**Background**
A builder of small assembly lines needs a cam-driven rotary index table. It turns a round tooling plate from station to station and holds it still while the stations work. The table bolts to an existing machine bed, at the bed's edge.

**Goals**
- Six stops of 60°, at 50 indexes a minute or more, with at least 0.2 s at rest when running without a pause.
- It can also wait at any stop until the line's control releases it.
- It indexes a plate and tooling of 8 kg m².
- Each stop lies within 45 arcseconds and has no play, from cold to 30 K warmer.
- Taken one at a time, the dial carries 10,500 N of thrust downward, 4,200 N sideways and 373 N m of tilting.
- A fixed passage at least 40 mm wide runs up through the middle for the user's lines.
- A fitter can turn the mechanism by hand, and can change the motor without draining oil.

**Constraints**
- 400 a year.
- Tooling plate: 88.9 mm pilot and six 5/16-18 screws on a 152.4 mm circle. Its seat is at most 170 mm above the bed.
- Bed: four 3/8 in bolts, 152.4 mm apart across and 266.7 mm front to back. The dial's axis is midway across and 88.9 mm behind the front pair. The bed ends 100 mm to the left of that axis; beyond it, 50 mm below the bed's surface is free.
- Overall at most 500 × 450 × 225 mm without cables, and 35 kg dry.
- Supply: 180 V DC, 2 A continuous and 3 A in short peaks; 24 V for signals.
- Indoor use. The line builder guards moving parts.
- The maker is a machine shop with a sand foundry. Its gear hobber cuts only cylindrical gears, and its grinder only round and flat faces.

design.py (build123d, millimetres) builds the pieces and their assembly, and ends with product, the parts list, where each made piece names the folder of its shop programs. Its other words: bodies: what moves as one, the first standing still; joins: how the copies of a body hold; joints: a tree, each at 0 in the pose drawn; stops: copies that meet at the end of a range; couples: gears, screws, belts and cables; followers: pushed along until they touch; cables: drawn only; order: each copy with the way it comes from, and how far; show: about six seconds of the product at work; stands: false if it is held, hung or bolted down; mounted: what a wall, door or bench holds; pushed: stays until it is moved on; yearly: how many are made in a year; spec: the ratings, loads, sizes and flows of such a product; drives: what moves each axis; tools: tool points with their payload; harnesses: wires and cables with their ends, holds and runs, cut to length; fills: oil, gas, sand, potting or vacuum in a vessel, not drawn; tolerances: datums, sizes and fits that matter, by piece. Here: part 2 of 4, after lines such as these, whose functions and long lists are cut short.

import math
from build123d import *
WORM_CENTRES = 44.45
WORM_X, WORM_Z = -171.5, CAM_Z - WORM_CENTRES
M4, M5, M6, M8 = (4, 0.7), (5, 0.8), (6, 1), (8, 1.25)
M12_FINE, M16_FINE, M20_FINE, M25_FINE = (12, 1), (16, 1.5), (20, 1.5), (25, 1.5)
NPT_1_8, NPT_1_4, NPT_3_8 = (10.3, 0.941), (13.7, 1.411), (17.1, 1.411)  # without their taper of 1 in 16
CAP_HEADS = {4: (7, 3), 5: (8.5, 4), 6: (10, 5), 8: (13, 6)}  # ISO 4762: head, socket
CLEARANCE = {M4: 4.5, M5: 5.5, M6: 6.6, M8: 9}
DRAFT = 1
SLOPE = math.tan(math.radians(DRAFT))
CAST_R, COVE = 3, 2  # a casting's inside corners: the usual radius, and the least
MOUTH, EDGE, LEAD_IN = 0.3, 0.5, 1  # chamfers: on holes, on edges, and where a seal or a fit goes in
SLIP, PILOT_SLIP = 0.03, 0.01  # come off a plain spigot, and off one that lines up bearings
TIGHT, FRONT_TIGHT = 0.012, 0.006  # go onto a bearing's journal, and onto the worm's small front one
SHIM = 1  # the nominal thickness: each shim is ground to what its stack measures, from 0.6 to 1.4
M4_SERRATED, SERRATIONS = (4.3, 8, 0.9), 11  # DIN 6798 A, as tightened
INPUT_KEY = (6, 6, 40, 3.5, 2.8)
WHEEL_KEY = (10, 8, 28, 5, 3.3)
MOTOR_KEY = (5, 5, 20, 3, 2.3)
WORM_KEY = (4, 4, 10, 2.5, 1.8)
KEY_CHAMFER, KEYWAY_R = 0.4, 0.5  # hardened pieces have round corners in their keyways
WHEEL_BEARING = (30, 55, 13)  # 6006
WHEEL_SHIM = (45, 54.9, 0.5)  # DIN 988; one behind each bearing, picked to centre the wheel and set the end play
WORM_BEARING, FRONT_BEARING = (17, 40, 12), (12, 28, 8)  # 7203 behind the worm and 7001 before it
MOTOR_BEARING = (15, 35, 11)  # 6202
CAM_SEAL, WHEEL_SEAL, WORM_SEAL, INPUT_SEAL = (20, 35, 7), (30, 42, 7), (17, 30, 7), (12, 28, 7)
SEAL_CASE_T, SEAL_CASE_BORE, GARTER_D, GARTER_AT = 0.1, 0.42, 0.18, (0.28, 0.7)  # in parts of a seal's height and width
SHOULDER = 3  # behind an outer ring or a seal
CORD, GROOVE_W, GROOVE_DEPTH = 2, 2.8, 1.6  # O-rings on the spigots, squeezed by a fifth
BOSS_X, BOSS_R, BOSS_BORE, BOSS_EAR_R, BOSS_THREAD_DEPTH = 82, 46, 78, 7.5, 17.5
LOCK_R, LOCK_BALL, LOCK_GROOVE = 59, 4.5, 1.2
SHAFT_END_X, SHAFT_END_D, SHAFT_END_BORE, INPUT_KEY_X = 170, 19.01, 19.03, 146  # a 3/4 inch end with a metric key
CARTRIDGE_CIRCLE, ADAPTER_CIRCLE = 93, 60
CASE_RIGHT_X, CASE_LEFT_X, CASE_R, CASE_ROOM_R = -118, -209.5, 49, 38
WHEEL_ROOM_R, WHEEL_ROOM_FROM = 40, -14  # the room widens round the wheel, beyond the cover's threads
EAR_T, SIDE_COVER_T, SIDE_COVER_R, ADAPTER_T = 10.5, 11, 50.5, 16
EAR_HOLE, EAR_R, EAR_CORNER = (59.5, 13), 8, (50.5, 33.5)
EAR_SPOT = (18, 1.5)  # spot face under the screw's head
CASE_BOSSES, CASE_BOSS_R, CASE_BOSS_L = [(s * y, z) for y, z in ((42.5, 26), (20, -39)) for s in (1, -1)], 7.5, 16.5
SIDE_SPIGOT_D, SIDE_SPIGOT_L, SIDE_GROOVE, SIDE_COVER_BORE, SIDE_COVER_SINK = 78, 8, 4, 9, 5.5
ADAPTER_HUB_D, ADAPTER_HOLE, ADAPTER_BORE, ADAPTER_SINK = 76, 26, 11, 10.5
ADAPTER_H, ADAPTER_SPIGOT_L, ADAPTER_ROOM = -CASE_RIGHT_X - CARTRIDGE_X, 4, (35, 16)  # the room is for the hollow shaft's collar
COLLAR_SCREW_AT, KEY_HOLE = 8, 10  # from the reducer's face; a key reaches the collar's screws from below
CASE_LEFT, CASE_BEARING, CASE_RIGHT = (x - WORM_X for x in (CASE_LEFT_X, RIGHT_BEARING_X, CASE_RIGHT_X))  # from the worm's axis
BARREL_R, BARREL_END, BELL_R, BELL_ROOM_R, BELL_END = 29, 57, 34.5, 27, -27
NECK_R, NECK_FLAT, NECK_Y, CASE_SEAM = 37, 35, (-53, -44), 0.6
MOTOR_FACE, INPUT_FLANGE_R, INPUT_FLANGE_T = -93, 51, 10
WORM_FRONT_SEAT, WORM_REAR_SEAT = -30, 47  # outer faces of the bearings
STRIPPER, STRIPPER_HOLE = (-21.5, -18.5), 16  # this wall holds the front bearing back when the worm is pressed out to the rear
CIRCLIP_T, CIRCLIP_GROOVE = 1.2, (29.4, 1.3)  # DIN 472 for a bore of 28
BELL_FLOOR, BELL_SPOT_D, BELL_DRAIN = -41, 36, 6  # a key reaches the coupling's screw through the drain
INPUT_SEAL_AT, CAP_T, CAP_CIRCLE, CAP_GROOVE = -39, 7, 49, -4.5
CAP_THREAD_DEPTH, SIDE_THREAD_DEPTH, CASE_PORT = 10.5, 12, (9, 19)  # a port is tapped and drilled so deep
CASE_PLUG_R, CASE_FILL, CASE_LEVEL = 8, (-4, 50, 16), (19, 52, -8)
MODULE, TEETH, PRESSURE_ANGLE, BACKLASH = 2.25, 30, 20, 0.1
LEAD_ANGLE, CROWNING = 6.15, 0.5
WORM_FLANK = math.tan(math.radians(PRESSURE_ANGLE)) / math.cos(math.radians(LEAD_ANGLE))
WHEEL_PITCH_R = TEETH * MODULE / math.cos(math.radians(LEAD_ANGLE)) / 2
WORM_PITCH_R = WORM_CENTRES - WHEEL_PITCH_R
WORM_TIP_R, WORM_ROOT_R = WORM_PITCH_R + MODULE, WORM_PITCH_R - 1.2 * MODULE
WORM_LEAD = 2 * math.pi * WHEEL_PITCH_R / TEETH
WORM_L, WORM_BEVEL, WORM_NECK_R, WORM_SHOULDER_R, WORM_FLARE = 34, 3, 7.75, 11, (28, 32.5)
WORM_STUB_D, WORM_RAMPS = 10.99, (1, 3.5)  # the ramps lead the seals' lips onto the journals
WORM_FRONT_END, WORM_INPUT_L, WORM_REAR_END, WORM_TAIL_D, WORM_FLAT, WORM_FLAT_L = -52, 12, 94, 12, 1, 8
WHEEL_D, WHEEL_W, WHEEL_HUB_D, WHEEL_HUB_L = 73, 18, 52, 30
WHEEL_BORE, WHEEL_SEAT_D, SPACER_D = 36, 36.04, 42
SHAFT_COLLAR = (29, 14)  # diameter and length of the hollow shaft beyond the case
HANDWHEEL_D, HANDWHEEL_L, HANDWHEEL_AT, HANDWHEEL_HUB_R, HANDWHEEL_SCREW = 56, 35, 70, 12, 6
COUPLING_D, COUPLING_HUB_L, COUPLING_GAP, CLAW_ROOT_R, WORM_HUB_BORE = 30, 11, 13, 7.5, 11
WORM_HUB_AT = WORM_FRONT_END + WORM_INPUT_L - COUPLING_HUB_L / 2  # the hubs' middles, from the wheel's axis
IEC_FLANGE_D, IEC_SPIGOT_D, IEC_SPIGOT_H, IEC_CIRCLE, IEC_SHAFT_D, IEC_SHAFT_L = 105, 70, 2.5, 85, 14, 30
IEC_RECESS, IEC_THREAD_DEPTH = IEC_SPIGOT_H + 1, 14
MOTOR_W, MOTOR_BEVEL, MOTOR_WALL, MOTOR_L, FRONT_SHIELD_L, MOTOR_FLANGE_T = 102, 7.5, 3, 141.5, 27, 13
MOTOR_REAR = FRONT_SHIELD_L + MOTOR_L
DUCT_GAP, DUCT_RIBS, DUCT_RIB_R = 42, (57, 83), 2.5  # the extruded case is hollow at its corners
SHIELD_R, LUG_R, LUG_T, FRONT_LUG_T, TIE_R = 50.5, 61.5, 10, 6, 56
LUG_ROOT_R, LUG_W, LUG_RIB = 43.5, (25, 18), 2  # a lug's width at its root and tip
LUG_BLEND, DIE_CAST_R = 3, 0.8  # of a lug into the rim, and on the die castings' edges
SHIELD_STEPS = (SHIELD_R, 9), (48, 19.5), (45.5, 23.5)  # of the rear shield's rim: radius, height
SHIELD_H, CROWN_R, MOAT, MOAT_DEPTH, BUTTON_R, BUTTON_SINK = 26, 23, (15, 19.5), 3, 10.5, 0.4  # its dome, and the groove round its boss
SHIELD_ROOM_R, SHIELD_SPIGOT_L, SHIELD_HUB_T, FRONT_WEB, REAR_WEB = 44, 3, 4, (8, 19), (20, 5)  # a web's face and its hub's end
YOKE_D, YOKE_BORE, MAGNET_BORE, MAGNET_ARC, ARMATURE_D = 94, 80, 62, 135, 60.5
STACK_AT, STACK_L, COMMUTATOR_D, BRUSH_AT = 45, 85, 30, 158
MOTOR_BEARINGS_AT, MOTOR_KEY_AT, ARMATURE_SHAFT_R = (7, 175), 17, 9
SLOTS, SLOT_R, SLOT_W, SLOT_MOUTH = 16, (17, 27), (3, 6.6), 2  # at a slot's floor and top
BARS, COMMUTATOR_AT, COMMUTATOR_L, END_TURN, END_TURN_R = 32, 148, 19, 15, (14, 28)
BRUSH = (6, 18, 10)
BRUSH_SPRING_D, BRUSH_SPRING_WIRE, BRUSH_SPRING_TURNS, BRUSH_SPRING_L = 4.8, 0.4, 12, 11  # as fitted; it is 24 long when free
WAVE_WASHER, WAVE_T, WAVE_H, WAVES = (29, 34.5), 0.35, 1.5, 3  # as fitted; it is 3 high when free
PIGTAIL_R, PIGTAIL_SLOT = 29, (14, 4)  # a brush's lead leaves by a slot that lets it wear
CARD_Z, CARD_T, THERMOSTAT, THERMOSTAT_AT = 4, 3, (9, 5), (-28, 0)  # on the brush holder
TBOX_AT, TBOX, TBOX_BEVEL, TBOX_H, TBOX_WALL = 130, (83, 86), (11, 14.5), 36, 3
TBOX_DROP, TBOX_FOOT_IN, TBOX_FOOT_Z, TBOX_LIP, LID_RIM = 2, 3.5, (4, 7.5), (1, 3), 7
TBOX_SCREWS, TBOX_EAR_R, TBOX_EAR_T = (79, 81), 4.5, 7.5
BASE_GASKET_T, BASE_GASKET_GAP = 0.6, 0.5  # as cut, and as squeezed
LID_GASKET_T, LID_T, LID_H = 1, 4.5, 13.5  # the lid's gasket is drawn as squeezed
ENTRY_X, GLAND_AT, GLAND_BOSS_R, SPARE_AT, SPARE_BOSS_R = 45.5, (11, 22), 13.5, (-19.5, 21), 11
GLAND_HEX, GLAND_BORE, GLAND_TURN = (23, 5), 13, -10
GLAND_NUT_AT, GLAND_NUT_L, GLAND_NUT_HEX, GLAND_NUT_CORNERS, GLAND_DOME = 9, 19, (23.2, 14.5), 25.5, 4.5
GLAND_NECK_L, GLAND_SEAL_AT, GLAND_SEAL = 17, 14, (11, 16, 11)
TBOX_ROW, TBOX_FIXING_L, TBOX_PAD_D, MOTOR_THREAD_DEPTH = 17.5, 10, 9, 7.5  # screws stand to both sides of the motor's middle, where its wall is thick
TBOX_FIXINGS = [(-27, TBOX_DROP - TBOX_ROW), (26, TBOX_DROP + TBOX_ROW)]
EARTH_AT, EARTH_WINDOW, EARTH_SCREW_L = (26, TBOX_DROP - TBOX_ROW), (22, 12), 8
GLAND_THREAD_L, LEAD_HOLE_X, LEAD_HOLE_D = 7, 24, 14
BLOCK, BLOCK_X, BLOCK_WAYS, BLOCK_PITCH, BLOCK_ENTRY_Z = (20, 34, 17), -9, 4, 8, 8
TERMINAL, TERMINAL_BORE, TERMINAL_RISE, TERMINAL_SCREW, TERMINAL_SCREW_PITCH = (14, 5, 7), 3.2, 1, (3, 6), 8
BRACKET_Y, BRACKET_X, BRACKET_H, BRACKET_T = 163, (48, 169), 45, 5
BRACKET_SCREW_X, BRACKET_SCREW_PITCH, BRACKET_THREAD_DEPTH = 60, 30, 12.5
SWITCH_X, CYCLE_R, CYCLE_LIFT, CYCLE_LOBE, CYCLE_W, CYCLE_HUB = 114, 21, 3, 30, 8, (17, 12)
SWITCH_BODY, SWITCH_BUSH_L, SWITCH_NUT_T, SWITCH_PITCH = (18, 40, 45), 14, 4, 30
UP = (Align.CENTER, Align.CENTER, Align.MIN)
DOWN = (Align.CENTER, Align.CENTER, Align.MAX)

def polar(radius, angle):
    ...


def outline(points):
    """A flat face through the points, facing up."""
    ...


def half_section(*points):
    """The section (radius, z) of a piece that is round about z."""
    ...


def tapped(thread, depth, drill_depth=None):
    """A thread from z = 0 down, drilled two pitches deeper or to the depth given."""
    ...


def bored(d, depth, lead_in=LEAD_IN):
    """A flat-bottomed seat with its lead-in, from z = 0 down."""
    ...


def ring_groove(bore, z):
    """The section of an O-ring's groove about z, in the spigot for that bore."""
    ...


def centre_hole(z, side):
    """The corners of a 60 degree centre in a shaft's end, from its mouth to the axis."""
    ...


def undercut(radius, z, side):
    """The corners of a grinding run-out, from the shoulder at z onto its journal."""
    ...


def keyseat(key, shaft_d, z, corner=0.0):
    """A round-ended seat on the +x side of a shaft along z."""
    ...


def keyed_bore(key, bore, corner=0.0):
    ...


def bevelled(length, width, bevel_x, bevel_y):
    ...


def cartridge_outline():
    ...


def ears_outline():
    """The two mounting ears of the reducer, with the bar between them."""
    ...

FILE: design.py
def make_cartridge_shim():
    with BuildPart() as shim:
        with BuildSketch():
            add(cartridge_outline())
            Circle(BOSS_BORE / 2 + 0.25, mode=Mode.SUBTRACT)
            with PolarLocations(CARTRIDGE_CIRCLE / 2, 4, 45):
                Circle(CLEARANCE[M6] / 2, mode=Mode.SUBTRACT)
        extrude(amount=SHIM)
    return shim.part


def cycle_cam_outline():
    """Its lobe, toward +x, presses the limit switch in mid-dwell."""
    ramp = CYCLE_LOBE / 2 + math.degrees(math.acos(CYCLE_R / (CYCLE_R + CYCLE_LIFT)))
    with BuildSketch() as track:
        with BuildLine():
            lobe = CenterArc((0, 0), CYCLE_R + CYCLE_LIFT, -CYCLE_LOBE / 2, CYCLE_LOBE)
            base = CenterArc((0, 0), CYCLE_R, ramp, 360 - 2 * ramp)
            Line(lobe @ 1, base @ 0)
            Line(base @ 1, lobe @ 0)
        make_face()
    return track.sketch


def make_cycle_cam():
    with BuildPart() as cam:
        extrude(cycle_cam_outline(), CYCLE_W)
        Cylinder(*CYCLE_HUB, align=DOWN)
        Hole(SHAFT_END_BORE / 2)
        chamfer(cam.edges().group_by(Axis.Z)[0] + cam.faces().sort_by(Axis.Z)[-1].inner_wires().edges(), EDGE)
        with Locations(Location((0, 0, -CYCLE_HUB[1] / 2), (-90, 0, 0))):
            Cylinder(M6[0] / 2, CYCLE_HUB[0], align=UP, mode=Mode.SUBTRACT)
    return cam.part


def make_switch_bracket():
    """A flat arm on the cam box; the origin is the switch's hole."""
    with BuildPart() as bracket:
        with BuildSketch():
            with Locations((BRACKET_X[0] - SWITCH_X, 0)):
                RectangleRounded(BRACKET_X[1] - BRACKET_X[0], BRACKET_H, 1, align=(Align.MIN, Align.CENTER))
            with Locations((0, 0), (SWITCH_PITCH, 0)):  # the second hole is for a further switch
                Circle(M12_FINE[0] / 2 + 0.25, mode=Mode.SUBTRACT)
            with Locations((BRACKET_SCREW_X - SWITCH_X, 0)), GridLocations(0, BRACKET_SCREW_PITCH, 1, 2):
                Circle(CLEARANCE[M6] / 2, mode=Mode.SUBTRACT)
        extrude(amount=BRACKET_T)
    return bracket.part


# Reducer

def adapter_outline():
    with BuildSketch() as plate:
        Circle(CASE_R - 2)
        add(ears_outline())
        fillet(vertices().filter_by_position(Axis.Y, -10, 0), 10)
        split(bisect_by=Plane.XZ.offset(-EAR_CORNER[1]))
    return plate.sketch


def make_reducer_adapter():
    """Centres the reducer on the left cartridge and takes its torque there; z = 0 is the reducer's side."""
    with BuildPart() as adapter:
        extrude(adapter_outline(), ADAPTER_T)
        Cylinder(ADAPTER_HUB_D / 2, ADAPTER_H, align=UP)
        split(bisect_by=Plane.XZ.offset(-EAR_CORNER[1]))
        # A spigot to each side, and the room and the key's hole for the hollow shaft's collar
        Cylinder((WHEEL_SEAL[1] - PILOT_SLIP) / 2, ADAPTER_SPIGOT_L, align=DOWN)
        Cylinder((CAM_SEAL[1] - PILOT_SLIP) / 2, ADAPTER_H + ADAPTER_SPIGOT_L, align=UP)
        chamfer(adapter.edges().group_by(Axis.Z)[0] + adapter.edges().group_by(Axis.Z)[-1], EDGE)
        Hole(ADAPTER_HOLE / 2)
        Cylinder(ADAPTER_ROOM[0] / 2, 2 * ADAPTER_ROOM[1], mode=Mode.SUBTRACT)
        with Locations(Location((0, 0, COLLAR_SCREW_AT), (90, 0, 0))):
            Cylinder(KEY_HOLE / 2, CASE_R, align=UP, mode=Mode.SUBTRACT)
        with Locations(*ear_places(0)):
            Hole(M8[0] / 2)
        with Locations(Rot(180, 0, 0)), PolarLocations(ADAPTER_CIRCLE / 2, 4, 45):
            CounterBoreHole(CLEARANCE[M6] / 2, ADAPTER_BORE / 2, ADAPTER_SINK)
    return adapter.part


def case_body():
    """The reducer casting's outside about the wheel's centre. It parts at y = 0, and a core forms the bell."""
    back = MOTOR_FACE + INPUT_FLANGE_T
    with BuildPart() as barrel:
        with BuildSketch(Plane.XZ):
            add(outline([(0, MOTOR_FACE), (INPUT_FLANGE_R, MOTOR_FACE), (INPUT_FLANGE_R, MOTOR_FACE + 4), (INPUT_FLANGE_R - 2, back), (BELL_R, back),
                         (BELL_R, NECK_Y[0] - 3), (NECK_R, NECK_Y[0]), (NECK_R, NECK_Y[1]), (BARREL_R + (BARREL_END - NECK_Y[1]) * SLOPE, BELL_END),
                         (BARREL_R, BARREL_END), (0, BARREL_END)]))
            fillet(vertices().filter_by_position(Axis.Y, NECK_Y[1] - 1, 0), 10)
            fillet(vertices().filter_by_position(Axis.Y, back - 1, NECK_Y[0] + 1).filter_by_position(Axis.X, 1, NECK_R + 1), COVE)
        revolve()
    with BuildPart() as boss:
        with BuildSketch(Plane.YZ.offset(CASE_LEFT)):
            SlotCenterPoint((0, CASE_BOSSES[0][1]), CASE_BOSSES[0], 2 * CASE_BOSS_R)
        extrude(amount=2 * CASE_BOSS_L)
        for y, z in CASE_BOSSES[:2]:
            split(bisect_by=Plane((CASE_LEFT + CASE_BOSS_L, y, z), z_dir=(1, math.copysign(3 * SLOPE, y), 0)), keep=Keep.BOTTOM)
    with BuildPart() as ears:
        extrude(Plane.YZ.offset(CASE_RIGHT) * ears_outline(), -2 * EAR_T)
        for side in (1, -1):
            split(bisect_by=Plane((CASE_RIGHT - EAR_T - EAR_SPOT[1], side * EAR_HOLE[0], 0), z_dir=(1, -side * SLOPE, 0)))
    with BuildPart() as case:
        revolve(outline([(CASE_LEFT, 0), (CASE_LEFT, CASE_R), (CASE_RIGHT, CASE_R), (CASE_RIGHT, 0)]).rotate(Axis.X, 90), Axis.X)
        add(WORM_IN_CASE * barrel.part.rotate(Axis.Z, 180))
        fillet(case.edges(Select.NEW), CAST_R)
        add([ears.part, boss.part])
        fillet([e for e in case.edges(Select.NEW) if CASE_LEFT + 0.1 < e.center().X < CASE_RIGHT - 0.1], COVE)
        # The neck's collar is flat on top
        with BuildSketch(Plane.YZ):
            with Locations((0, NECK_FLAT - WORM_CENTRES)):
                Rectangle(5 - NECK_Y[0], 10, align=(Align.MAX, Align.MIN))
            Circle(CASE_R, mode=Mode.SUBTRACT)
            fillet(vertices().group_by(Axis.Y)[0].sort_by(Axis.X)[-1], COVE)
        extrude(amount=BARREL_R, both=True, mode=Mode.SUBTRACT)
        with Locations(*case_plug_places()):
            Cone(CASE_PLUG_R + 1, CASE_PLUG_R, 12, align=DOWN)
        fillet(case.edges(Select.NEW), COVE)
        # The parting's seam along the top
        with BuildSketch(Plane.YZ.offset(CASE_LEFT)):
            add(outline([(0, CASE_R + CASE_SEAM), (-2 * CASE_SEAM, CASE_R - CASE_SEAM), (2 * CASE_SEAM, CASE_R - CASE_SEAM)]))
        extrude(amount=CASE_RIGHT - CASE_LEFT)
    return case.part


def case_rooms():
    """The cored rooms of the wheel and the coupling."""
    start, wall, mouth = CASE_LEFT + SIDE_SPIGOT_L, CASE_BEARING - WHEEL_BEARING[2], MOTOR_FACE + IEC_RECESS
    with BuildPart() as wheel_room:
        with BuildSketch(Plane.XZ):
            add(outline([(start, 0), (start, CASE_ROOM_R), (WHEEL_ROOM_FROM - 8, CASE_ROOM_R), (WHEEL_ROOM_FROM, WHEEL_ROOM_R), (wall, WHEEL_ROOM_R), (wall, 0)]))
            fillet([v for v in vertices() if v.X > start and v.Y > 0], CAST_R)
        revolve(axis=Axis.X)
    with BuildPart() as bell:
        with BuildSketch(Plane.XZ):
            add(outline([(0, mouth), (BELL_ROOM_R, mouth), (BELL_ROOM_R - 1, BELL_FLOOR), (0, BELL_FLOOR)]))
            fillet([v for v in vertices() if v.X > 0 and v.Y > mouth], CAST_R)
        revolve()
    return [wheel_room.part, WORM_IN_CASE * bell.part]


def make_reducer_case():
    with BuildPart() as case:
        add(case_body())
        add(case_rooms(), mode=Mode.SUBTRACT)
        # Seats on the wheel's axis
        with Locations(Location((CASE_LEFT, 0, 0), (0, -90, 0))):
            add(bored(SIDE_SPIGOT_D, SIDE_SPIGOT_L + 1), mode=Mode.SUBTRACT)
        with Locations(Location((CASE_BEARING - WHEEL_BEARING[2], 0, 0), (0, -90, 0))):
            add(bored(WHEEL_BEARING[1], WHEEL_BEARING[2] + WHEEL_SHIM[2]), mode=Mode.SUBTRACT)
            Cylinder(WHEEL_BEARING[1] / 2 - SHOULDER, WHEEL_BEARING[2] + 1, align=DOWN, mode=Mode.SUBTRACT)
        with Locations(Plane.YZ.offset(CASE_RIGHT)):
            add(bored(WHEEL_SEAL[1], CASE_RIGHT - CASE_BEARING), mode=Mode.SUBTRACT)
            with Locations(*ear_places(-EAR_T)):
                Cylinder(CLEARANCE[M8] / 2, EAR_T, align=UP, mode=Mode.SUBTRACT)
                Cylinder(EAR_SPOT[0] / 2, 2 * EAR_SPOT[1], align=DOWN, mode=Mode.SUBTRACT)
        # The worm's bore and the IEC 71 B14 face
        with Locations(WORM_IN_CASE * Pos(0, 0, BARREL_END)):
            add(bored(WORM_BEARING[1], BARREL_END - STRIPPER[1]), mode=Mode.SUBTRACT)
            with PolarLocations(CAP_CIRCLE / 2, 4, 45):
                add(tapped(M4, CAP_THREAD_DEPTH), mode=Mode.SUBTRACT)
        with Locations(WORM_IN_CASE * Location((0, 0, INPUT_SEAL_AT), (180, 0, 0))):
            add(bored(FRONT_BEARING[1], STRIPPER[0] - INPUT_SEAL_AT), mode=Mode.SUBTRACT)
            Cylinder(STRIPPER_HOLE / 2, STRIPPER[1] - INPUT_SEAL_AT, align=DOWN, mode=Mode.SUBTRACT)
            Cylinder(BELL_SPOT_D / 2, 2 * (INPUT_SEAL_AT - BELL_FLOOR), align=UP, mode=Mode.SUBTRACT)
        with Locations(WORM_IN_CASE * Pos(0, 0, WORM_FRONT_SEAT - CIRCLIP_T)):
            Cylinder(CIRCLIP_GROOVE[0] / 2, CIRCLIP_GROOVE[1], align=UP, mode=Mode.SUBTRACT)
        with Locations((0, WORM_HUB_AT, -WORM_CENTRES)):
            Cylinder(BELL_DRAIN / 2, NECK_R + 1, align=DOWN, mode=Mode.SUBTRACT)
        with Locations(WORM_IN_CASE * Location((0, 0, MOTOR_FACE), (180, 0, 0))):
            add(bored(IEC_SPIGOT_D, IEC_RECESS, EDGE), mode=Mode.SUBTRACT)
            with PolarLocations(IEC_CIRCLE / 2, 4, 45):
                Cylinder(CLEARANCE[M6] / 2, INPUT_FLANGE_T, align=DOWN, mode=Mode.SUBTRACT)
        with Locations(*[Location((CASE_LEFT, y, z), (0, -90, 0)) for y, z in CASE_BOSSES]):
            add(tapped(M5, SIDE_THREAD_DEPTH), mode=Mode.SUBTRACT)
        with Locations(*case_plug_places()):
            add(tapped(NPT_1_8, *CASE_PORT), mode=Mode.SUBTRACT)
    return case.part


def side_cover_body():
    """The cover's plate as cast, from its joint face at z = 0 down."""
    with BuildPart() as cover:
        with BuildSketch():
            Circle(SIDE_COVER_R)
            add(ears_outline())
            fillet([v for v in vertices() if abs(math.hypot(v.X, v.Y) - SIDE_COVER_R) < 0.01], 5)
        extrude(amount=-SIDE_COVER_T, taper=DRAFT)
        fillet(cover.edges().group_by(Axis.Z)[0], 1.5)
        # Ribbed recess
        with BuildSketch(Plane.XY.offset(-SIDE_COVER_T)):
            Circle(CASE_ROOM_R - 1)
            Circle(WHEEL_SEAL[1] / 2 + 5, mode=Mode.SUBTRACT)
            with PolarLocations(0, 3, 0, 180):
                Rectangle(2 * CASE_R, 6, mode=Mode.SUBTRACT)
            fillet(vertices(), 3)
        extrude(amount=4, taper=10, mode=Mode.SUBTRACT)
        fillet(cover.faces().filter_by(Axis.Z).group_by(Axis.Z)[1].edges(), COVE)
    return cover.part


def make_reducer_cover():
    """z = 0 is the joint face, and the spigot points to +z. Its ears let the reducer mount on either side."""
    seat, seal, depth = WHEEL_BEARING[1] / 2, WHEEL_SEAL[1] / 2, WHEEL_BEARING[2]
    spigot = (SIDE_SPIGOT_D - PILOT_SLIP) / 2
    with BuildPart() as cover:
        add(side_cover_body())
        # Spigot and seats
        revolve(half_section((0, 0), (spigot, 0), (spigot, SIDE_SPIGOT_L - LEAD_IN), (spigot - LEAD_IN, SIDE_SPIGOT_L), (seat + 7, SIDE_SPIGOT_L), (seat + 6, depth), (0, depth)))
        revolve(ring_groove(SIDE_SPIGOT_D, SIDE_GROOVE), mode=Mode.SUBTRACT)
        with Locations((0, 0, depth)):
            add(bored(2 * seat, depth + WHEEL_SHIM[2]), mode=Mode.SUBTRACT)
            Cylinder(seat - SHOULDER, depth + 1, align=DOWN, mode=Mode.SUBTRACT)
        with Locations(Location((0, 0, -SIDE_COVER_T), (180, 0, 0))):
            add(bored(2 * seal, SIDE_COVER_T), mode=Mode.SUBTRACT)
        with Locations(*ear_places(0)):
            Hole(CLEARANCE[M8] / 2)
        with Locations(*[Location((y, z, -SIDE_COVER_T), (180, 0, 0)) for y, z in CASE_BOSSES]):
            CounterBoreHole(CLEARANCE[M5] / 2, SIDE_COVER_BORE / 2, SIDE_COVER_SINK)
    return cover.part


def worm_blank():
    """The worm shaft as turned, along z, with the worm's middle at the origin. Its front end passes the wheel's throat."""
    half, front_shoulder, rear_shoulder = WORM_L / 2, WORM_FRONT_SEAT + FRONT_BEARING[2], WORM_REAR_SEAT - WORM_BEARING[2]

    def end(side, shoulder, journal, step, ramp, radius, last):
        return [(WORM_TIP_R, side * (half - WORM_BEVEL)), (WORM_NECK_R, side * half), *shoulder, *undercut(journal, shoulder[-1][1], side),
                (journal, step - side * ramp), (radius, step), (radius, last - side * EDGE), (radius - EDGE, last), *centre_hole(last, side)]

    front = end(-1, [(WORM_NECK_R, front_shoulder)], (FRONT_BEARING[0] + FRONT_TIGHT) / 2, WORM_FRONT_END + WORM_INPUT_L, WORM_RAMPS[0], WORM_STUB_D / 2, WORM_FRONT_END)
    collar = [(WORM_NECK_R, WORM_FLARE[0]), (WORM_SHOULDER_R, WORM_FLARE[1]), (WORM_SHOULDER_R, rear_shoulder)]
    rear = end(1, collar, (WORM_BEARING[0] + TIGHT) / 2, HANDWHEEL_AT, WORM_RAMPS[1], WORM_TAIL_D / 2, WORM_REAR_END)
    with BuildPart() as blank:
        revolve(half_section(*front[::-1], *rear).rotate(Axis.Z, 90))
    return blank.part


def worm_gap(radius):
    """The width of the thread's gap along the axis."""
    return WORM_LEAD / 2 + 2 * (radius - WORM_PITCH_R) * WORM_FLANK


def make_worm_shaft():
    """Single-start right-hand worm, with a gap toward +x at its middle."""
    root, over = WORM_ROOT_R, WORM_TIP_R + 0.3
    gap = [(r, side * worm_gap(r) / 2) for r, side in ((root, -1), (over, -1), (over, 1), (root, 1))]
    one_turn = Solid.sweep(half_section(*gap), Wire([Edge.make_helix(WORM_LEAD, WORM_LEAD, WORM_PITCH_R)]), is_frenet=True)
    with BuildPart() as worm:
        add(worm_blank())
        for k in range(-3, 3):
            add(Pos(0, 0, k * WORM_LEAD) * one_turn, mode=Mode.SUBTRACT)
        add(keyseat(WORM_KEY, WORM_HUB_BORE, WORM_HUB_AT, KEYWAY_R), mode=Mode.SUBTRACT)
        with Locations((WORM_TAIL_D / 2 - WORM_FLAT, 0, HANDWHEEL_AT + HANDWHEEL_SCREW)):
            Box(2, WORM_TAIL_D, WORM_FLAT_L, align=(Align.MIN, Align.CENTER, Align.CENTER), mode=Mode.SUBTRACT)
    return worm.part


def wheel_gap(z):
    """A tooth gap's section at that distance from the wheel's middle: what the worm's own section there rolls out, as a rack."""
    pitch = WORM_PITCH_R + CROWNING
    skew, tip = pitch * math.tan(math.radians(LEAD_ANGLE)), math.sqrt((pitch + MODULE) ** 2 - z ** 2) - pitch

    def point(depth, side):
        height = pitch + depth
        radius = math.hypot(height, z)
        on_rack = side * ((WORM_LEAD / 2 + BACKLASH) / 2 - (radius - pitch) * WORM_FLANK) + skew * math.atan2(z, height)
        touch = depth / (side * WORM_FLANK * height / radius + skew * z / radius ** 2)
        return Vector(WHEEL_PITCH_R - depth, touch, z).rotate(Axis.Z, math.degrees((on_rack - touch) / WHEEL_PITCH_R))

    left, right = ([point(tip + (WHEEL_PITCH_R - WHEEL_D / 2 - tip) * k / 5, side) for k in range(6)] for side in (1, -1))
    middle = Vector(left[0].X + right[0].X, left[0].Y + right[0].Y).normalized()
    root = middle * (WHEEL_PITCH_R - tip - 0.4 * MODULE) + Vector(0, 0, z)
    return Wire([Edge.make_spline(left, parameters=list(range(6))), Edge.make_line(left[-1], right[-1]),
                 Edge.make_spline(right[::-1], parameters=list(range(6))), Edge.make_three_point_arc(right[0], root, left[0])])


def wheel_blank():
    with BuildPart() as blank:
        Cylinder(WHEEL_HUB_D / 2, WHEEL_HUB_L)
        Hole(WHEEL_BORE / 2)
        chamfer(blank.edges().filter_by(GeomType.CIRCLE), EDGE)
        Cylinder(WHEEL_D / 2, WHEEL_W)
        Hole(WHEEL_BORE / 2)
    return blank.part


def make_worm_wheel():
    """Its throated teeth touch the worm along lines. They are cut by a hob slightly larger than the worm, which keeps the load off their ends."""
    gap = Solid.make_loft([wheel_gap(k * (WHEEL_W + 1) / 6) for k in range(-3, 4)])
    with BuildPart() as wheel:
        add(wheel_blank())
        Torus(WORM_CENTRES, WORM_PITCH_R - MODULE, mode=Mode.SUBTRACT)
        for k in range(TEETH):
            add(gap.rotate(Axis.Z, (k + 0.5) * 360 / TEETH), mode=Mode.SUBTRACT)
        extrude(keyed_bore(WHEEL_KEY, WHEEL_BORE), WHEEL_HUB_L, both=True, mode=Mode.SUBTRACT)
    return wheel.part


def make_hollow_shaft():
    """The worm wheel's hub; the origin is the wheel's middle, and +z points to the indexer. Two set screws in its collar lock it to the camshaft."""
    bore, journal, seat, shoulder = SHAFT_END_BORE / 2, (WHEEL_BEARING[0] + TIGHT) / 2, WHEEL_SEAT_D / 2, WHEEL_BORE / 2
    left, collar, right, end = CASE_LEFT - SIDE_COVER_T, WHEEL_HUB_L / 2, CASE_RIGHT + SHAFT_COLLAR[1], SHAFT_COLLAR[0] / 2
    left_step, right_step = CASE_LEFT + WHEEL_BEARING[2] + 0.5, CASE_BEARING - WHEEL_BEARING[2]
    with BuildPart() as shaft:
        revolve(half_section((bore, left), (journal - EDGE, left), (journal, left + LEAD_IN), (journal, left_step), (seat - EDGE, left_step), (seat, left_step + EDGE), (seat, collar),
                             (SPACER_D / 2, collar), (SPACER_D / 2, collar + 5), (shoulder, collar + 9), (shoulder, right_step), (journal, right_step),
                             (journal, CASE_RIGHT - 2 * LEAD_IN), (end, CASE_RIGHT), (end, right - EDGE), (end - EDGE, right), (bore, right)))
        chamfer(shaft.edges().filter_by(GeomType.CIRCLE).group_by(SortBy.RADIUS)[0], EDGE)
        extrude(keyed_bore(INPUT_KEY, SHAFT_END_BORE), right - left, both=True, mode=Mode.SUBTRACT)
        add(keyseat(WHEEL_KEY, WHEEL_BORE, 0).rotate(Axis.Z, -90), mode=Mode.SUBTRACT)
        with Locations(*collar_screw_places(end)):
            Cylinder(M6[0] / 2, end, align=DOWN, mode=Mode.SUBTRACT)
    return shaft.part


def make_wheel_spacer():
    """Between the left bearing's inner ring, at z = 0, and the worm wheel."""
    length, bore = WORM_X - WHEEL_HUB_L / 2 - CASE_LEFT_X - WHEEL_BEARING[2], WHEEL_BORE / 2 + 0.05
    with BuildPart() as spacer:
        revolve(half_section((bore, 0), (bore + 0.9, 0), (SPACER_D / 2, 2), (SPACER_D / 2, length), (bore, length)))
    return spacer.part


def make_worm_cap():
    """Its spigot is shimmed to take up the end play of the worm's bearings, without preload; z = 0 is the flange's seat."""
    spigot, reach, seal = (WORM_BEARING[1] - SLIP) / 2, WORM_REAR_SEAT - BARREL_END - SHIM, WORM_SEAL[1] / 2
    with BuildPart() as cap:
        revolve(half_section((seal + 2, reach), (spigot - EDGE, reach), (spigot, reach + EDGE), (spigot, 0), (BARREL_R, 0), (BARREL_R, CAP_T - EDGE), (BARREL_R - EDGE, CAP_T),
                             (seal + EDGE, CAP_T), (seal, CAP_T - EDGE), (seal, CAP_T - WORM_SEAL[2]), (seal - SHOULDER, CAP_T - WORM_SEAL[2]),
                             (seal - SHOULDER, reach + 2), (seal + 2, reach + 2)))
        revolve(ring_groove(WORM_BEARING[1], CAP_GROOVE), mode=Mode.SUBTRACT)
        with PolarLocations(CAP_CIRCLE / 2, 4, 45):
            Hole(CLEARANCE[M4] / 2)
    return cap.part


def make_worm_shim():
    with BuildPart() as shim:
        with BuildSketch():
            Circle(BARREL_R)
            Circle(WORM_BEARING[1] / 2 + 0.25, mode=Mode.SUBTRACT)
            with PolarLocations(CAP_CIRCLE / 2, 4, 45):
                Circle(CLEARANCE[M4] / 2, mode=Mode.SUBTRACT)
        extrude(amount=SHIM)
    return shim.part

# The bought motor: z runs rearward

def make_motor_case():
    inner = MOTOR_W - 2 * MOTOR_WALL
    with BuildSketch() as corner_ducts:
        add(bevelled(inner, inner, MOTOR_BEVEL - 2, MOTOR_BEVEL - 2))
        Circle(YOKE_D / 2 + 2, mode=Mode.SUBTRACT)
        with PolarLocations(0, 2, 0, 180):
            Rectangle(MOTOR_W, DUCT_GAP, mode=Mode.SUBTRACT)
        fillet(corner_ducts.vertices(), 1.2)
        with GridLocations(*DUCT_RIBS, 2, 2):
            Circle(DUCT_RIB_R, mode=Mode.SUBTRACT)
    with BuildPart() as case:
        with BuildSketch():
            add(bevelled(MOTOR_W, MOTOR_W, MOTOR_BEVEL, MOTOR_BEVEL))
            Circle(YOKE_D / 2, mode=Mode.SUBTRACT)
            add(corner_ducts.sketch, mode=Mode.SUBTRACT)
        extrude(amount=MOTOR_L)
        with Locations(Location((0, 0, TBOX_AT + LEAD_HOLE_X - FRONT_SHIELD_L), (0, -90, 0))):
            Cylinder(LEAD_HOLE_D / 2, MOTOR_W, align=UP, mode=Mode.SUBTRACT)
        with Locations(*motor_thread_places()):
            Cylinder(M4[0] / 2, TBOX_FIXING_L, align=DOWN, mode=Mode.SUBTRACT)
    return case.part


def shield_lugs(inset=0.0):
    root, tip = (width / 2 - inset for width in LUG_W)
    with BuildSketch() as lugs:
        with PolarLocations(0, 4, 45):
            add(outline([(LUG_ROOT_R, -root), (LUG_R, -tip), (LUG_R, tip), (LUG_ROOT_R, root)]))
        fillet([v for v in lugs.vertices() if math.hypot(v.X, v.Y) > TIE_R], 2)
    return lugs.sketch


def make_motor_rear_shield():
    """z = 0 lies on the case."""
    seat, floor = MOTOR_BEARING[1] / 2, MOTOR_BEARINGS_AT[1] + MOTOR_BEARING[2] + WAVE_H - MOTOR_REAR
    (rim, step, dome), (web, hub_end) = SHIELD_STEPS, REAR_WEB
    knee = (SHIELD_R - EDGE, LUG_T + 2.5)
    outside = [(SHIELD_R, 0), rim, (step[0] + EDGE, rim[1]), step, (dome[0] + EDGE, step[1]), dome, (CROWN_R, SHIELD_H), *[(r, SHIELD_H - MOAT_DEPTH) for r in MOAT[::-1]],
               (MOAT[0] - EDGE, SHIELD_H), (BUTTON_R, SHIELD_H), (BUTTON_R, SHIELD_H - BUTTON_SINK), (0, SHIELD_H - BUTTON_SINK)]
    inside = [(0, floor + 2), (seat - SHOULDER, floor + 2), (seat - SHOULDER, floor), (seat, floor), (seat, hub_end), (seat + SHIELD_HUB_T, hub_end),
              (seat + SHIELD_HUB_T + 1, web), (SHIELD_ROOM_R - 1, web - 1), (SHIELD_ROOM_R, -SHIELD_SPIGOT_L), (YOKE_D / 2, -SHIELD_SPIGOT_L), (YOKE_D / 2, 0)]
    with BuildPart() as lugs:
        extrude(shield_lugs(), LUG_T)
        fillet([edge for edge in lugs.edges().group_by(Axis.Z)[-1] if math.hypot(edge.center().X, edge.center().Y) > SHIELD_R], DIE_CAST_R)
    with BuildPart() as gussets:
        with BuildSketch(Plane.XZ):
            add(outline([(dome[0], LUG_T - LUG_RIB), (LUG_R - 1, LUG_T - LUG_RIB), (LUG_R - 3, LUG_T), knee, (step[0] + EDGE, step[1] - 1.5), (dome[0], step[1] - 1.5)]))
            fillet(vertices().sort_by_distance((*knee, 0))[0], 6)
        revolve()
        extrude(shield_lugs() - shield_lugs(LUG_RIB), 2 * LUG_T, mode=Mode.INTERSECT)
    with BuildPart() as shield:
        with BuildSketch(Plane.XZ):
            add(outline(outside + inside))
            fillet([v for v in vertices() if v.X > BUTTON_R and v.Y >= SHIELD_H - MOAT_DEPTH or (v.X, v.Y) in (rim, step)], DIE_CAST_R)
        revolve()
        with BuildSketch():
            Circle(SHIELD_R)
            add(shield_lugs())
            fillet([v for v in vertices() if abs(math.hypot(v.X, v.Y) - SHIELD_R) < 0.01 and abs(v.Y) > 1], LUG_BLEND)
            Circle(YOKE_D / 2, mode=Mode.SUBTRACT)
        extrude(amount=rim[1] - DIE_CAST_R)
        add([lugs.part, gussets.part])
        with PolarLocations(TIE_R, 4, 45):
            Hole(CLEARANCE[M4] / 2)
    return shield.part


def make_motor_front_shield():
    """IEC 71 B14 face at z = 0."""
    seat, floor, spigot, passage = MOTOR_BEARING[1] / 2, MOTOR_BEARINGS_AT[0], (IEC_SPIGOT_D - SLIP) / 2, MOTOR_BEARING[0] / 2 + EDGE
    (web, hub_end), back = FRONT_WEB, FRONT_SHIELD_L + SHIELD_SPIGOT_L
    outside = [(passage, 2), (spigot - 7, 2), (spigot - 4, -IEC_SPIGOT_H), (spigot - EDGE, -IEC_SPIGOT_H), (spigot, EDGE - IEC_SPIGOT_H), (spigot, 0), (IEC_FLANGE_D / 2, 0),
               (IEC_FLANGE_D / 2, MOTOR_FLANGE_T), (SHIELD_R, MOTOR_FLANGE_T), (SHIELD_R, FRONT_SHIELD_L)]
    inside = [(YOKE_D / 2, FRONT_SHIELD_L), (YOKE_D / 2, back), (SHIELD_ROOM_R, back), (SHIELD_ROOM_R, hub_end), (spigot + 1, hub_end), (spigot, web), (seat + SHIELD_HUB_T + 1, web),
              (seat + SHIELD_HUB_T, hub_end), (seat, hub_end), (seat, floor), (seat - SHOULDER, floor), (seat - SHOULDER, floor - 1), (passage, floor - 1)]
    with BuildPart() as shield:
        revolve(half_section(*outside, *inside))
        extrude(Plane.XY.offset(FRONT_SHIELD_L) * shield_lugs(), -FRONT_LUG_T)
        with PolarLocations(TIE_R, 4, 45):
            Hole(M4[0] / 2)
        with Locations(Rot(180, 0, 0)), PolarLocations(IEC_CIRCLE / 2, 4, 45):
            add(tapped(M6, IEC_THREAD_DEPTH), mode=Mode.SUBTRACT)
    return shield.part


def make_motor_tie_bolt():
    with BuildPart() as bolt:
        add(hexagon(6.5, 3))
        Cylinder(M4[0] / 2, LUG_T + MOTOR_L + FRONT_LUG_T, align=DOWN)
    return bolt.part


def make_motor_yoke():
    with BuildPart() as yoke:
        Cylinder(YOKE_D / 2, STACK_L + 20)
        Hole(YOKE_BORE / 2)
    return yoke.part


def make_motor_magnet():
    with BuildPart() as magnet:
        with BuildSketch(Plane.XZ):
            with Locations((MAGNET_BORE / 2, 0)):
                Rectangle((YOKE_BORE - MAGNET_BORE) / 2, STACK_L + 10, align=(Align.MIN, Align.CENTER))
        revolve(revolution_arc=MAGNET_ARC)
    return magnet.part


def make_motor_shaft():
    """IEC 71 shaft end, 14 x 30."""
    end, journal = IEC_SHAFT_D / 2, MOTOR_BEARING[0] / 2
    front, rear = MOTOR_BEARINGS_AT[0] + MOTOR_BEARING[2], MOTOR_BEARINGS_AT[1]
    with BuildPart() as shaft:
        revolve(half_section((0, -IEC_SHAFT_L), (end - 0.5, -IEC_SHAFT_L), (end, 0.5 - IEC_SHAFT_L), (end, 0), (journal, 0), (journal, front), (ARMATURE_SHAFT_R, front),
                             (ARMATURE_SHAFT_R, rear), (journal, rear), (journal, rear + MOTOR_BEARING[2]), (0, rear + MOTOR_BEARING[2])))
        add(keyseat(MOTOR_KEY, IEC_SHAFT_D, -MOTOR_KEY_AT).rotate(Axis.Z, 90), mode=Mode.SUBTRACT)
    return shaft.part


def armature_slots():
    with BuildSketch() as slots:
        with PolarLocations(0, SLOTS):
            add(outline([(SLOT_R[k], side * SLOT_W[k] / 2) for k, side in ((0, -1), (1, -1), (1, 1), (0, 1))]))
    return slots.sketch


def make_motor_laminations():
    with BuildPart() as stack:
        with BuildSketch():
            Circle(ARMATURE_D / 2)
            Circle(ARMATURE_SHAFT_R, mode=Mode.SUBTRACT)
            add(armature_slots(), mode=Mode.SUBTRACT)
            with PolarLocations(ARMATURE_D / 2, SLOTS):
                Rectangle(ARMATURE_D - 2 * SLOT_R[0], SLOT_MOUTH, mode=Mode.SUBTRACT)
        extrude(amount=STACK_L)
    return stack.part


def make_motor_winding():
    """The armature's coils, their end turns and the leads to the commutator's risers."""
    end, bars = STACK_AT + STACK_L, COMMUTATOR_D / 2
    with BuildPart() as winding:
        extrude(Plane.XY.offset(STACK_AT) * armature_slots(), STACK_L)
        for face, side in ((STACK_AT, -1), (end, 1)):
            with BuildSketch(Plane.XZ):
                add(outline([(END_TURN_R[k], face + side * out) for k, out in ((0, 0), (1, 0), (1, END_TURN), (0, END_TURN))]))
                fillet([v for v in vertices() if v.Y != face], 4)
            revolve()
        revolve(half_section((bars + 4, end + END_TURN), (bars + 7, end + END_TURN), (bars + 2, COMMUTATOR_AT), (bars, COMMUTATOR_AT)))
    return winding.part


def make_motor_commutator():
    """Its bars, undercut between them, with their moulded hub."""
    with BuildPart() as commutator:
        Cylinder(COMMUTATOR_D / 2, COMMUTATOR_L, align=UP)
        Cylinder(COMMUTATOR_D / 2 + 2, 2, align=UP)
        Hole(ARMATURE_SHAFT_R)
        with PolarLocations(COMMUTATOR_D / 2, BARS, 180 / BARS):
            Box(5, 0.6, COMMUTATOR_L, align=UP, mode=Mode.SUBTRACT)
    return commutator.part


def make_motor_brush_holder():
    """A card with two boxes, whose closed ends seat the brushes' springs."""
    span = COMMUTATOR_D + 2 * (BRUSH[1] + BRUSH_SPRING_L)
    with BuildPart() as holder:
        with BuildSketch(Plane.XY.offset(CARD_Z)):
            Circle(YOKE_D / 2)
        extrude(amount=CARD_T)
        Box(2 * BRUSH[0], span + 4, 2 * (CARD_Z + CARD_T))
        Hole(COMMUTATOR_D / 2 + 2.5)
        Box(BRUSH[0], span, BRUSH[2], mode=Mode.SUBTRACT)
        with BuildSketch(Plane.YZ), PolarLocations(PIGTAIL_R - (PIGTAIL_SLOT[0] - PIGTAIL_SLOT[1]) / 2, 2):
            SlotOverall(*PIGTAIL_SLOT)
        extrude(amount=-BRUSH[0], mode=Mode.SUBTRACT)
    return holder.part


def make_motor_thermostat():
    with BuildPart() as thermostat:
        Cylinder(THERMOSTAT[0] / 2, THERMOSTAT[1], align=DOWN)
        fillet(thermostat.edges().sort_by(Axis.Z)[0], 1)
    return thermostat.part


def make_motor_brush():
    with BuildPart() as brush:
        Box(BRUSH[0], COMMUTATOR_D / 2 + BRUSH[1], BRUSH[2], align=(Align.CENTER, Align.MIN, Align.CENTER))
        Hole(COMMUTATOR_D / 2 + 0.02)
    return brush.part


def make_motor_brush_spring():
    rise = BRUSH_SPRING_L - BRUSH_SPRING_WIRE
    with BuildPart() as spring:
        with BuildLine():
            coil = Helix(rise / BRUSH_SPRING_TURNS, rise, BRUSH_SPRING_D / 2, center=(0, 0, BRUSH_SPRING_WIRE / 2))
        with BuildSketch(Plane(coil @ 0, z_dir=coil % 0)):
            Circle(BRUSH_SPRING_WIRE / 2)
        sweep(is_frenet=True)
    return spring.part


def make_motor_wave_washer():
    """Preloads the bearings through the rear one's outer ring."""
    rises = {angle: (WAVE_H - WAVE_T) * math.sin(math.radians(WAVES * angle / 2)) ** 2 for angle in range(0, 360, 15)}
    rims = [Edge.make_spline([(*polar(d / 2, angle), rise) for angle, rise in rises.items()], periodic=True) for d in WAVE_WASHER]
    with BuildPart() as washer:
        add(Solid.extrude(Face.make_surface_from_curves(*rims), (0, 0, WAVE_T)))
    return washer.part


def tbox_outline(grow=0.0):
    with BuildSketch() as octagon:
        add(bevelled(TBOX[0] + 2 * grow, TBOX[1] + 2 * grow, TBOX_BEVEL[0] + 0.6 * grow, TBOX_BEVEL[1] + 0.6 * grow))
        fillet(vertices(), 3)
    return octagon.sketch


def tbox_ears():
    x, y = (pitch / 2 + TBOX_EAR_R for pitch in TBOX_SCREWS)
    with BuildSketch() as ears:
        add(outline([(x - 14, y - 3), (x - 3, y - 17), (x, y - 8), (x, y), (x - 7, y)]))
        fillet(vertices().sort_by_distance((x, y, 0))[0], TBOX_EAR_R)
        mirror(about=Plane.YZ)
        mirror(about=Plane.XZ)
    return ears.sketch


def earth_window():
    """Lets the earth lug lie on the motor's case itself."""
    length, width = EARTH_WINDOW
    with BuildSketch() as window:
        with Locations((EARTH_AT[0] - (length - width) / 2, EARTH_AT[1])):
            SlotOverall(length, width)
    return window.sketch


def make_terminal_box():
    foot, body = (Plane.XY.offset(z) * tbox_outline(grow) for z, grow in zip(TBOX_FOOT_Z, (-TBOX_FOOT_IN, 0)))
    with BuildPart() as ears:
        extrude(Plane.XY.offset(TBOX_H) * tbox_ears(), -TBOX_EAR_T)
        fillet(ears.edges().group_by(Axis.Z)[0], DIE_CAST_R)
    with BuildPart() as box:
        extrude(foot, BASE_GASKET_GAP - TBOX_FOOT_Z[0])
        loft([foot, body])
        extrude(body, TBOX_H - TBOX_FOOT_Z[1])
        extrude(Plane.XY.offset(TBOX_H) * tbox_outline(TBOX_LIP[0]), -TBOX_LIP[1])
        add(ears.part)
        with BuildSketch(Plane.YZ.offset(ENTRY_X)):
            with Locations(GLAND_AT):
                Circle(GLAND_BOSS_R)
                Rectangle(2 * GLAND_BOSS_R, GLAND_BOSS_R, align=(Align.CENTER, Align.MIN))
            with Locations(SPARE_AT):
                Circle(SPARE_BOSS_R)
                Rectangle(GLAND_AT[0] - SPARE_AT[0], 2 * SPARE_BOSS_R, align=(Align.MIN, Align.CENTER))
        extrude(amount=TBOX[0] / 2 - TBOX_WALL - ENTRY_X - 2)
        extrude(Plane.XY.offset(TBOX_WALL) * tbox_outline(-TBOX_WALL - TBOX_FOOT_IN), TBOX_H, mode=Mode.SUBTRACT)
        extrude(Plane.XY.offset(TBOX_FOOT_Z[1] + TBOX_WALL / 2) * tbox_outline(-TBOX_WALL), TBOX_H, mode=Mode.SUBTRACT)
        with Locations(Plane.YZ.offset(ENTRY_X)):
            with Locations(GLAND_AT):
                Cylinder(M20_FINE[0] / 2, 10, align=DOWN, mode=Mode.SUBTRACT)
            with Locations(SPARE_AT):  # the spare entry keeps its knock-out
                Cylinder(M16_FINE[0] / 2, 6, align=DOWN, mode=Mode.SUBTRACT)
        with GridLocations(*TBOX_SCREWS, 2, 2):
            Hole(M4[0] / 2)
        with Locations((LEAD_HOLE_X, TBOX_DROP)):
            Cylinder(LEAD_HOLE_D / 2, TBOX_WALL, align=UP, mode=Mode.SUBTRACT)
        with Locations(*TBOX_FIXINGS):  # bare pads pass through the gasket and seat on the case
            Cylinder(TBOX_PAD_D / 2, TBOX_WALL, align=UP)
            Cylinder(CLEARANCE[M4] / 2, TBOX_WALL, align=UP, mode=Mode.SUBTRACT)
        extrude(earth_window(), TBOX_WALL, mode=Mode.SUBTRACT)
    return box.part


def make_base_gasket():
    with BuildPart() as gasket:
        with BuildSketch():
            add(tbox_outline(-TBOX_FOOT_IN))
            with Locations((LEAD_HOLE_X, TBOX_DROP)):
                Circle(LEAD_HOLE_D / 2, mode=Mode.SUBTRACT)
            with Locations(*TBOX_FIXINGS):
                Circle(TBOX_PAD_D / 2 + MOUTH, mode=Mode.SUBTRACT)
            add(earth_window(), mode=Mode.SUBTRACT)
        extrude(amount=BASE_GASKET_T)
    return gasket.part


def make_terminal_block():
    """Four ways, A1 and A2 of the armature with the thermostat's P1 and P2 between them; the wires enter along x."""
    with BuildPart() as block:
        Box(*BLOCK, align=UP)
        with GridLocations(0, BLOCK_PITCH, 1, BLOCK_WAYS), Locations((0, 0, BLOCK_ENTRY_Z)):
            Cylinder(TERMINAL_BORE / 2 + 0.4, BLOCK[0], rotation=(0, 90, 0), mode=Mode.SUBTRACT)
            with Locations((0, 0, TERMINAL_RISE)):
                Box(*TERMINAL, mode=Mode.SUBTRACT)
        with GridLocations(TERMINAL_SCREW_PITCH, BLOCK_PITCH, 2, BLOCK_WAYS), Locations((0, 0, BLOCK_ENTRY_Z + TERMINAL_RISE + TERMINAL[2] / 2)):
            Cylinder(TERMINAL_SCREW[0] + 0.1, BLOCK[2], align=UP, mode=Mode.SUBTRACT)
    return block.part


def make_terminal_sleeve():
    """The brass sleeve of one way, about its wires' axis."""
    with BuildPart() as sleeve:
        with Locations((0, 0, TERMINAL_RISE)):
            Box(*TERMINAL)
        Cylinder(TERMINAL_BORE / 2, TERMINAL[0], rotation=(0, 90, 0), mode=Mode.SUBTRACT)
        with GridLocations(TERMINAL_SCREW_PITCH, 0, 2, 1):
            Cylinder(TERMINAL_SCREW[0] / 2, TERMINAL[2], align=UP, mode=Mode.SUBTRACT)
    return sleeve.part


def make_lid_gasket():
    with BuildPart() as gasket:
        with BuildSketch():
            add(tbox_outline())
            add(tbox_ears())
            add(tbox_outline(-TBOX_WALL), mode=Mode.SUBTRACT)
            with GridLocations(*TBOX_SCREWS, 2, 2):
                Circle(CLEARANCE[M4] / 2, mode=Mode.SUBTRACT)
        extrude(amount=LID_GASKET_T)
    return gasket.part


def make_terminal_lid():
    with BuildPart() as lid:
        with BuildSketch():
            RectangleRounded(TBOX_SCREWS[0] + 2 * LID_RIM, TBOX_SCREWS[1] + 2 * LID_RIM, TBOX_EAR_R)
        extrude(amount=LID_T)
        fillet(lid.edges().group_by(Axis.Z)[-1], 0.5)
        loft([Plane.XY.offset(LID_T) * tbox_outline(-1), Plane.XY.offset(LID_H) * tbox_outline(-2)])
        fillet(lid.edges().group_by(Axis.Z)[-1], 1.5)
        extrude(tbox_outline(-TBOX_WALL - 1.5), LID_H - 2.5, mode=Mode.SUBTRACT)
        with GridLocations(*TBOX_SCREWS, 2, 2):
            Hole(CLEARANCE[M4] / 2)
    return lid.part


def make_cable_gland():
    """M20 x 1.5, with the box's thread toward -z."""
    with BuildPart() as gland:
        with Locations((0, 0, -GLAND_THREAD_L)):
            Cylinder(M20_FINE[0] / 2, GLAND_THREAD_L + GLAND_NECK_L, align=UP)
        add(hexagon(*GLAND_HEX))
        Hole(GLAND_BORE / 2)
        with Locations((0, 0, GLAND_SEAL_AT)):
            Cylinder(GLAND_SEAL[1] / 2, GLAND_SEAL[2], align=UP, mode=Mode.SUBTRACT)
    return gland.part


def make_gland_nut():
    """The domed nut that squeezes the seal onto the cable."""
    with BuildPart() as nut:
        Cylinder(GLAND_HEX[0] / 2, GLAND_NUT_L, align=UP)
        fillet(nut.edges().group_by(Axis.Z)[-1], GLAND_DOME)
        add(hexagon(*GLAND_NUT_HEX))
        Cylinder(GLAND_NUT_CORNERS / 2, GLAND_NUT_L, align=UP, mode=Mode.INTERSECT)
        Hole(GLAND_BORE / 2)
        Cylinder(M20_FINE[0] / 2, GLAND_NECK_L - GLAND_HEX[1], align=UP, mode=Mode.SUBTRACT)
        Cylinder(GLAND_SEAL[1] / 2, GLAND_SEAL_AT + GLAND_SEAL[2] - GLAND_NUT_AT, align=UP, mode=Mode.SUBTRACT)
    return nut.part


# Standard parts

def hexagon(flats, height):
    """A hexagon from z = 0 up, with its top corners turned off."""
    corner = flats / math.sqrt(3)
    with BuildPart() as nut:
        with BuildSketch():
            RegularPolygon(corner, 6)
        extrude(amount=height)
        revolve(half_section((0.49 * flats, height), (corner + 0.1, height), (corner + 0.1, height - 0.06 * flats)), mode=Mode.SUBTRACT)
    return nut.part


def hex_socket(flats, top):
    with BuildSketch(Plane.XY.offset(top)) as socket:
        RegularPolygon(flats / 2, 6, major_radius=False)
    return socket.sketch


def make_cap_screw(d, length):
    head, socket = CAP_HEADS[d]
    with BuildPart() as screw:
        Cylinder(head / 2, d, align=UP)
        Cylinder(d / 2, length, align=DOWN)
        chamfer(screw.edges().group_by(Axis.Z)[-1] + screw.edges().group_by(Axis.Z)[0], d / 12)
        extrude(hex_socket(socket, d), -0.55 * d, mode=Mode.SUBTRACT)
    return screw.part


def make_countersunk_screw(d, length):
    with BuildPart() as screw:
        revolve(half_section((0, 0), (1.12 * d, 0), (d / 2, -0.62 * d), (d / 2, -length), (0, -length)))
        extrude(hex_socket(0.6 * d, 0), -0.4 * d, mode=Mode.SUBTRACT)
    return screw.part


def make_pan_screw(d, length):
    with BuildPart() as screw:
        Cylinder(d, 0.775 * d, align=UP)
        fillet(screw.edges().group_by(Axis.Z)[-1], 0.45 * d)
        Cylinder(d / 2, length, align=DOWN)
        with Locations((0, 0, 0.775 * d)), PolarLocations(0, 2, 0, 180):
            Box(d, d / 4, d, mode=Mode.SUBTRACT)
    return screw.part


def make_socket_plug(d, length, socket):
    """A set screw or a pipe plug, from z = 0 down."""
    with BuildPart() as plug:
        Cylinder(d / 2, length, align=DOWN)
        chamfer(plug.edges().group_by(Axis.Z)[0], 0.6)
        extrude(hex_socket(socket, 0), -0.4 * length, mode=Mode.SUBTRACT)
    return plug.part


def make_ring(bore, outside, width, eased=None):
    """A washer, or a bearing's ring with the edges of its seat, at the diameter eased, chamfered."""
    with BuildPart() as ring:
        Cylinder(outside / 2, width, align=UP)
        Hole(bore / 2)
        if eased:
            chamfer([edge for edge in ring.edges().filter_by(GeomType.CIRCLE) if math.isclose(2 * edge.radius, eased)], EDGE)
    return ring.part


def make_lock_washer(bore, outside, thickness):
    with BuildPart() as washer:
        add(make_ring(bore, outside, thickness))
        Box(outside, thickness / 2, 4 * thickness, rotation=(15, 0, 0), align=(Align.MIN, Align.CENTER, Align.CENTER), mode=Mode.SUBTRACT)
    return washer.part


def make_serrated_washer(bore, outside, height):
    with BuildPart() as washer:
        add(make_ring(bore, outside, height))
        with PolarLocations(outside / 2, SERRATIONS):
            Box((outside - bore) / 2, height / 3, 4 * height, rotation=(50, 0, 0), mode=Mode.SUBTRACT)
    return washer.part


def make_o_ring(seat):
    with BuildPart() as ring:
        Torus((seat - CORD) / 2, CORD / 2)
    return ring.part


def make_vent_plug(d, length, flats):
    """A pipe plug with a sprung cap that lets warm air out; its thread runs from z = 0 down."""
    with BuildPart() as vent:
        with Locations((0, 0, 2)):
            Cylinder(d / 2, length + 2, align=DOWN)
            add(hexagon(flats, 5))
            Cylinder(0.4 * flats, 9, align=UP)
        fillet(vent.edges().group_by(Axis.Z)[-1], 1)
        Cylinder(d / 5, length, align=DOWN, mode=Mode.SUBTRACT)
    return vent.part


def make_dowel(d, length):
    with BuildPart() as dowel:
        Cylinder(d / 2, length, align=UP)
        chamfer(dowel.edges().filter_by(GeomType.CIRCLE), d / 10)
    return dowel.part


def make_lock_ball():
    with BuildPart() as ball:
        Sphere(LOCK_BALL / 2)
    return ball.part


def make_key(key):
    """It lies along z and stands on x = 0."""
    with BuildPart() as feather:
        with BuildSketch(Plane((0, 0, 0), (0, 0, 1), (1, 0, 0))):
            SlotOverall(key[2], key[0])
        extrude(amount=key[1])
        chamfer(feather.edges().filter_by(Plane.YZ), KEY_CHAMFER)
    return feather.part


def seal_cup(bore, outside, width):
    """The corners of a lip seal's steel cup: three outside, then three inside."""
    hole, t = (bore + SEAL_CASE_BORE * (outside - bore)) / 2, SEAL_CASE_T * width
    rim, low = (outside - t) / 2, t / 2 - width
    return [(hole, 0), (rim, 0), (rim, low), (rim - t, low), (rim - t, -t), (hole, -t)]


def make_seal_case(*size):
    """Its closed face is at z = 0."""
    with BuildPart() as case:
        revolve(half_section(*seal_cup(*size)))
    return case.part
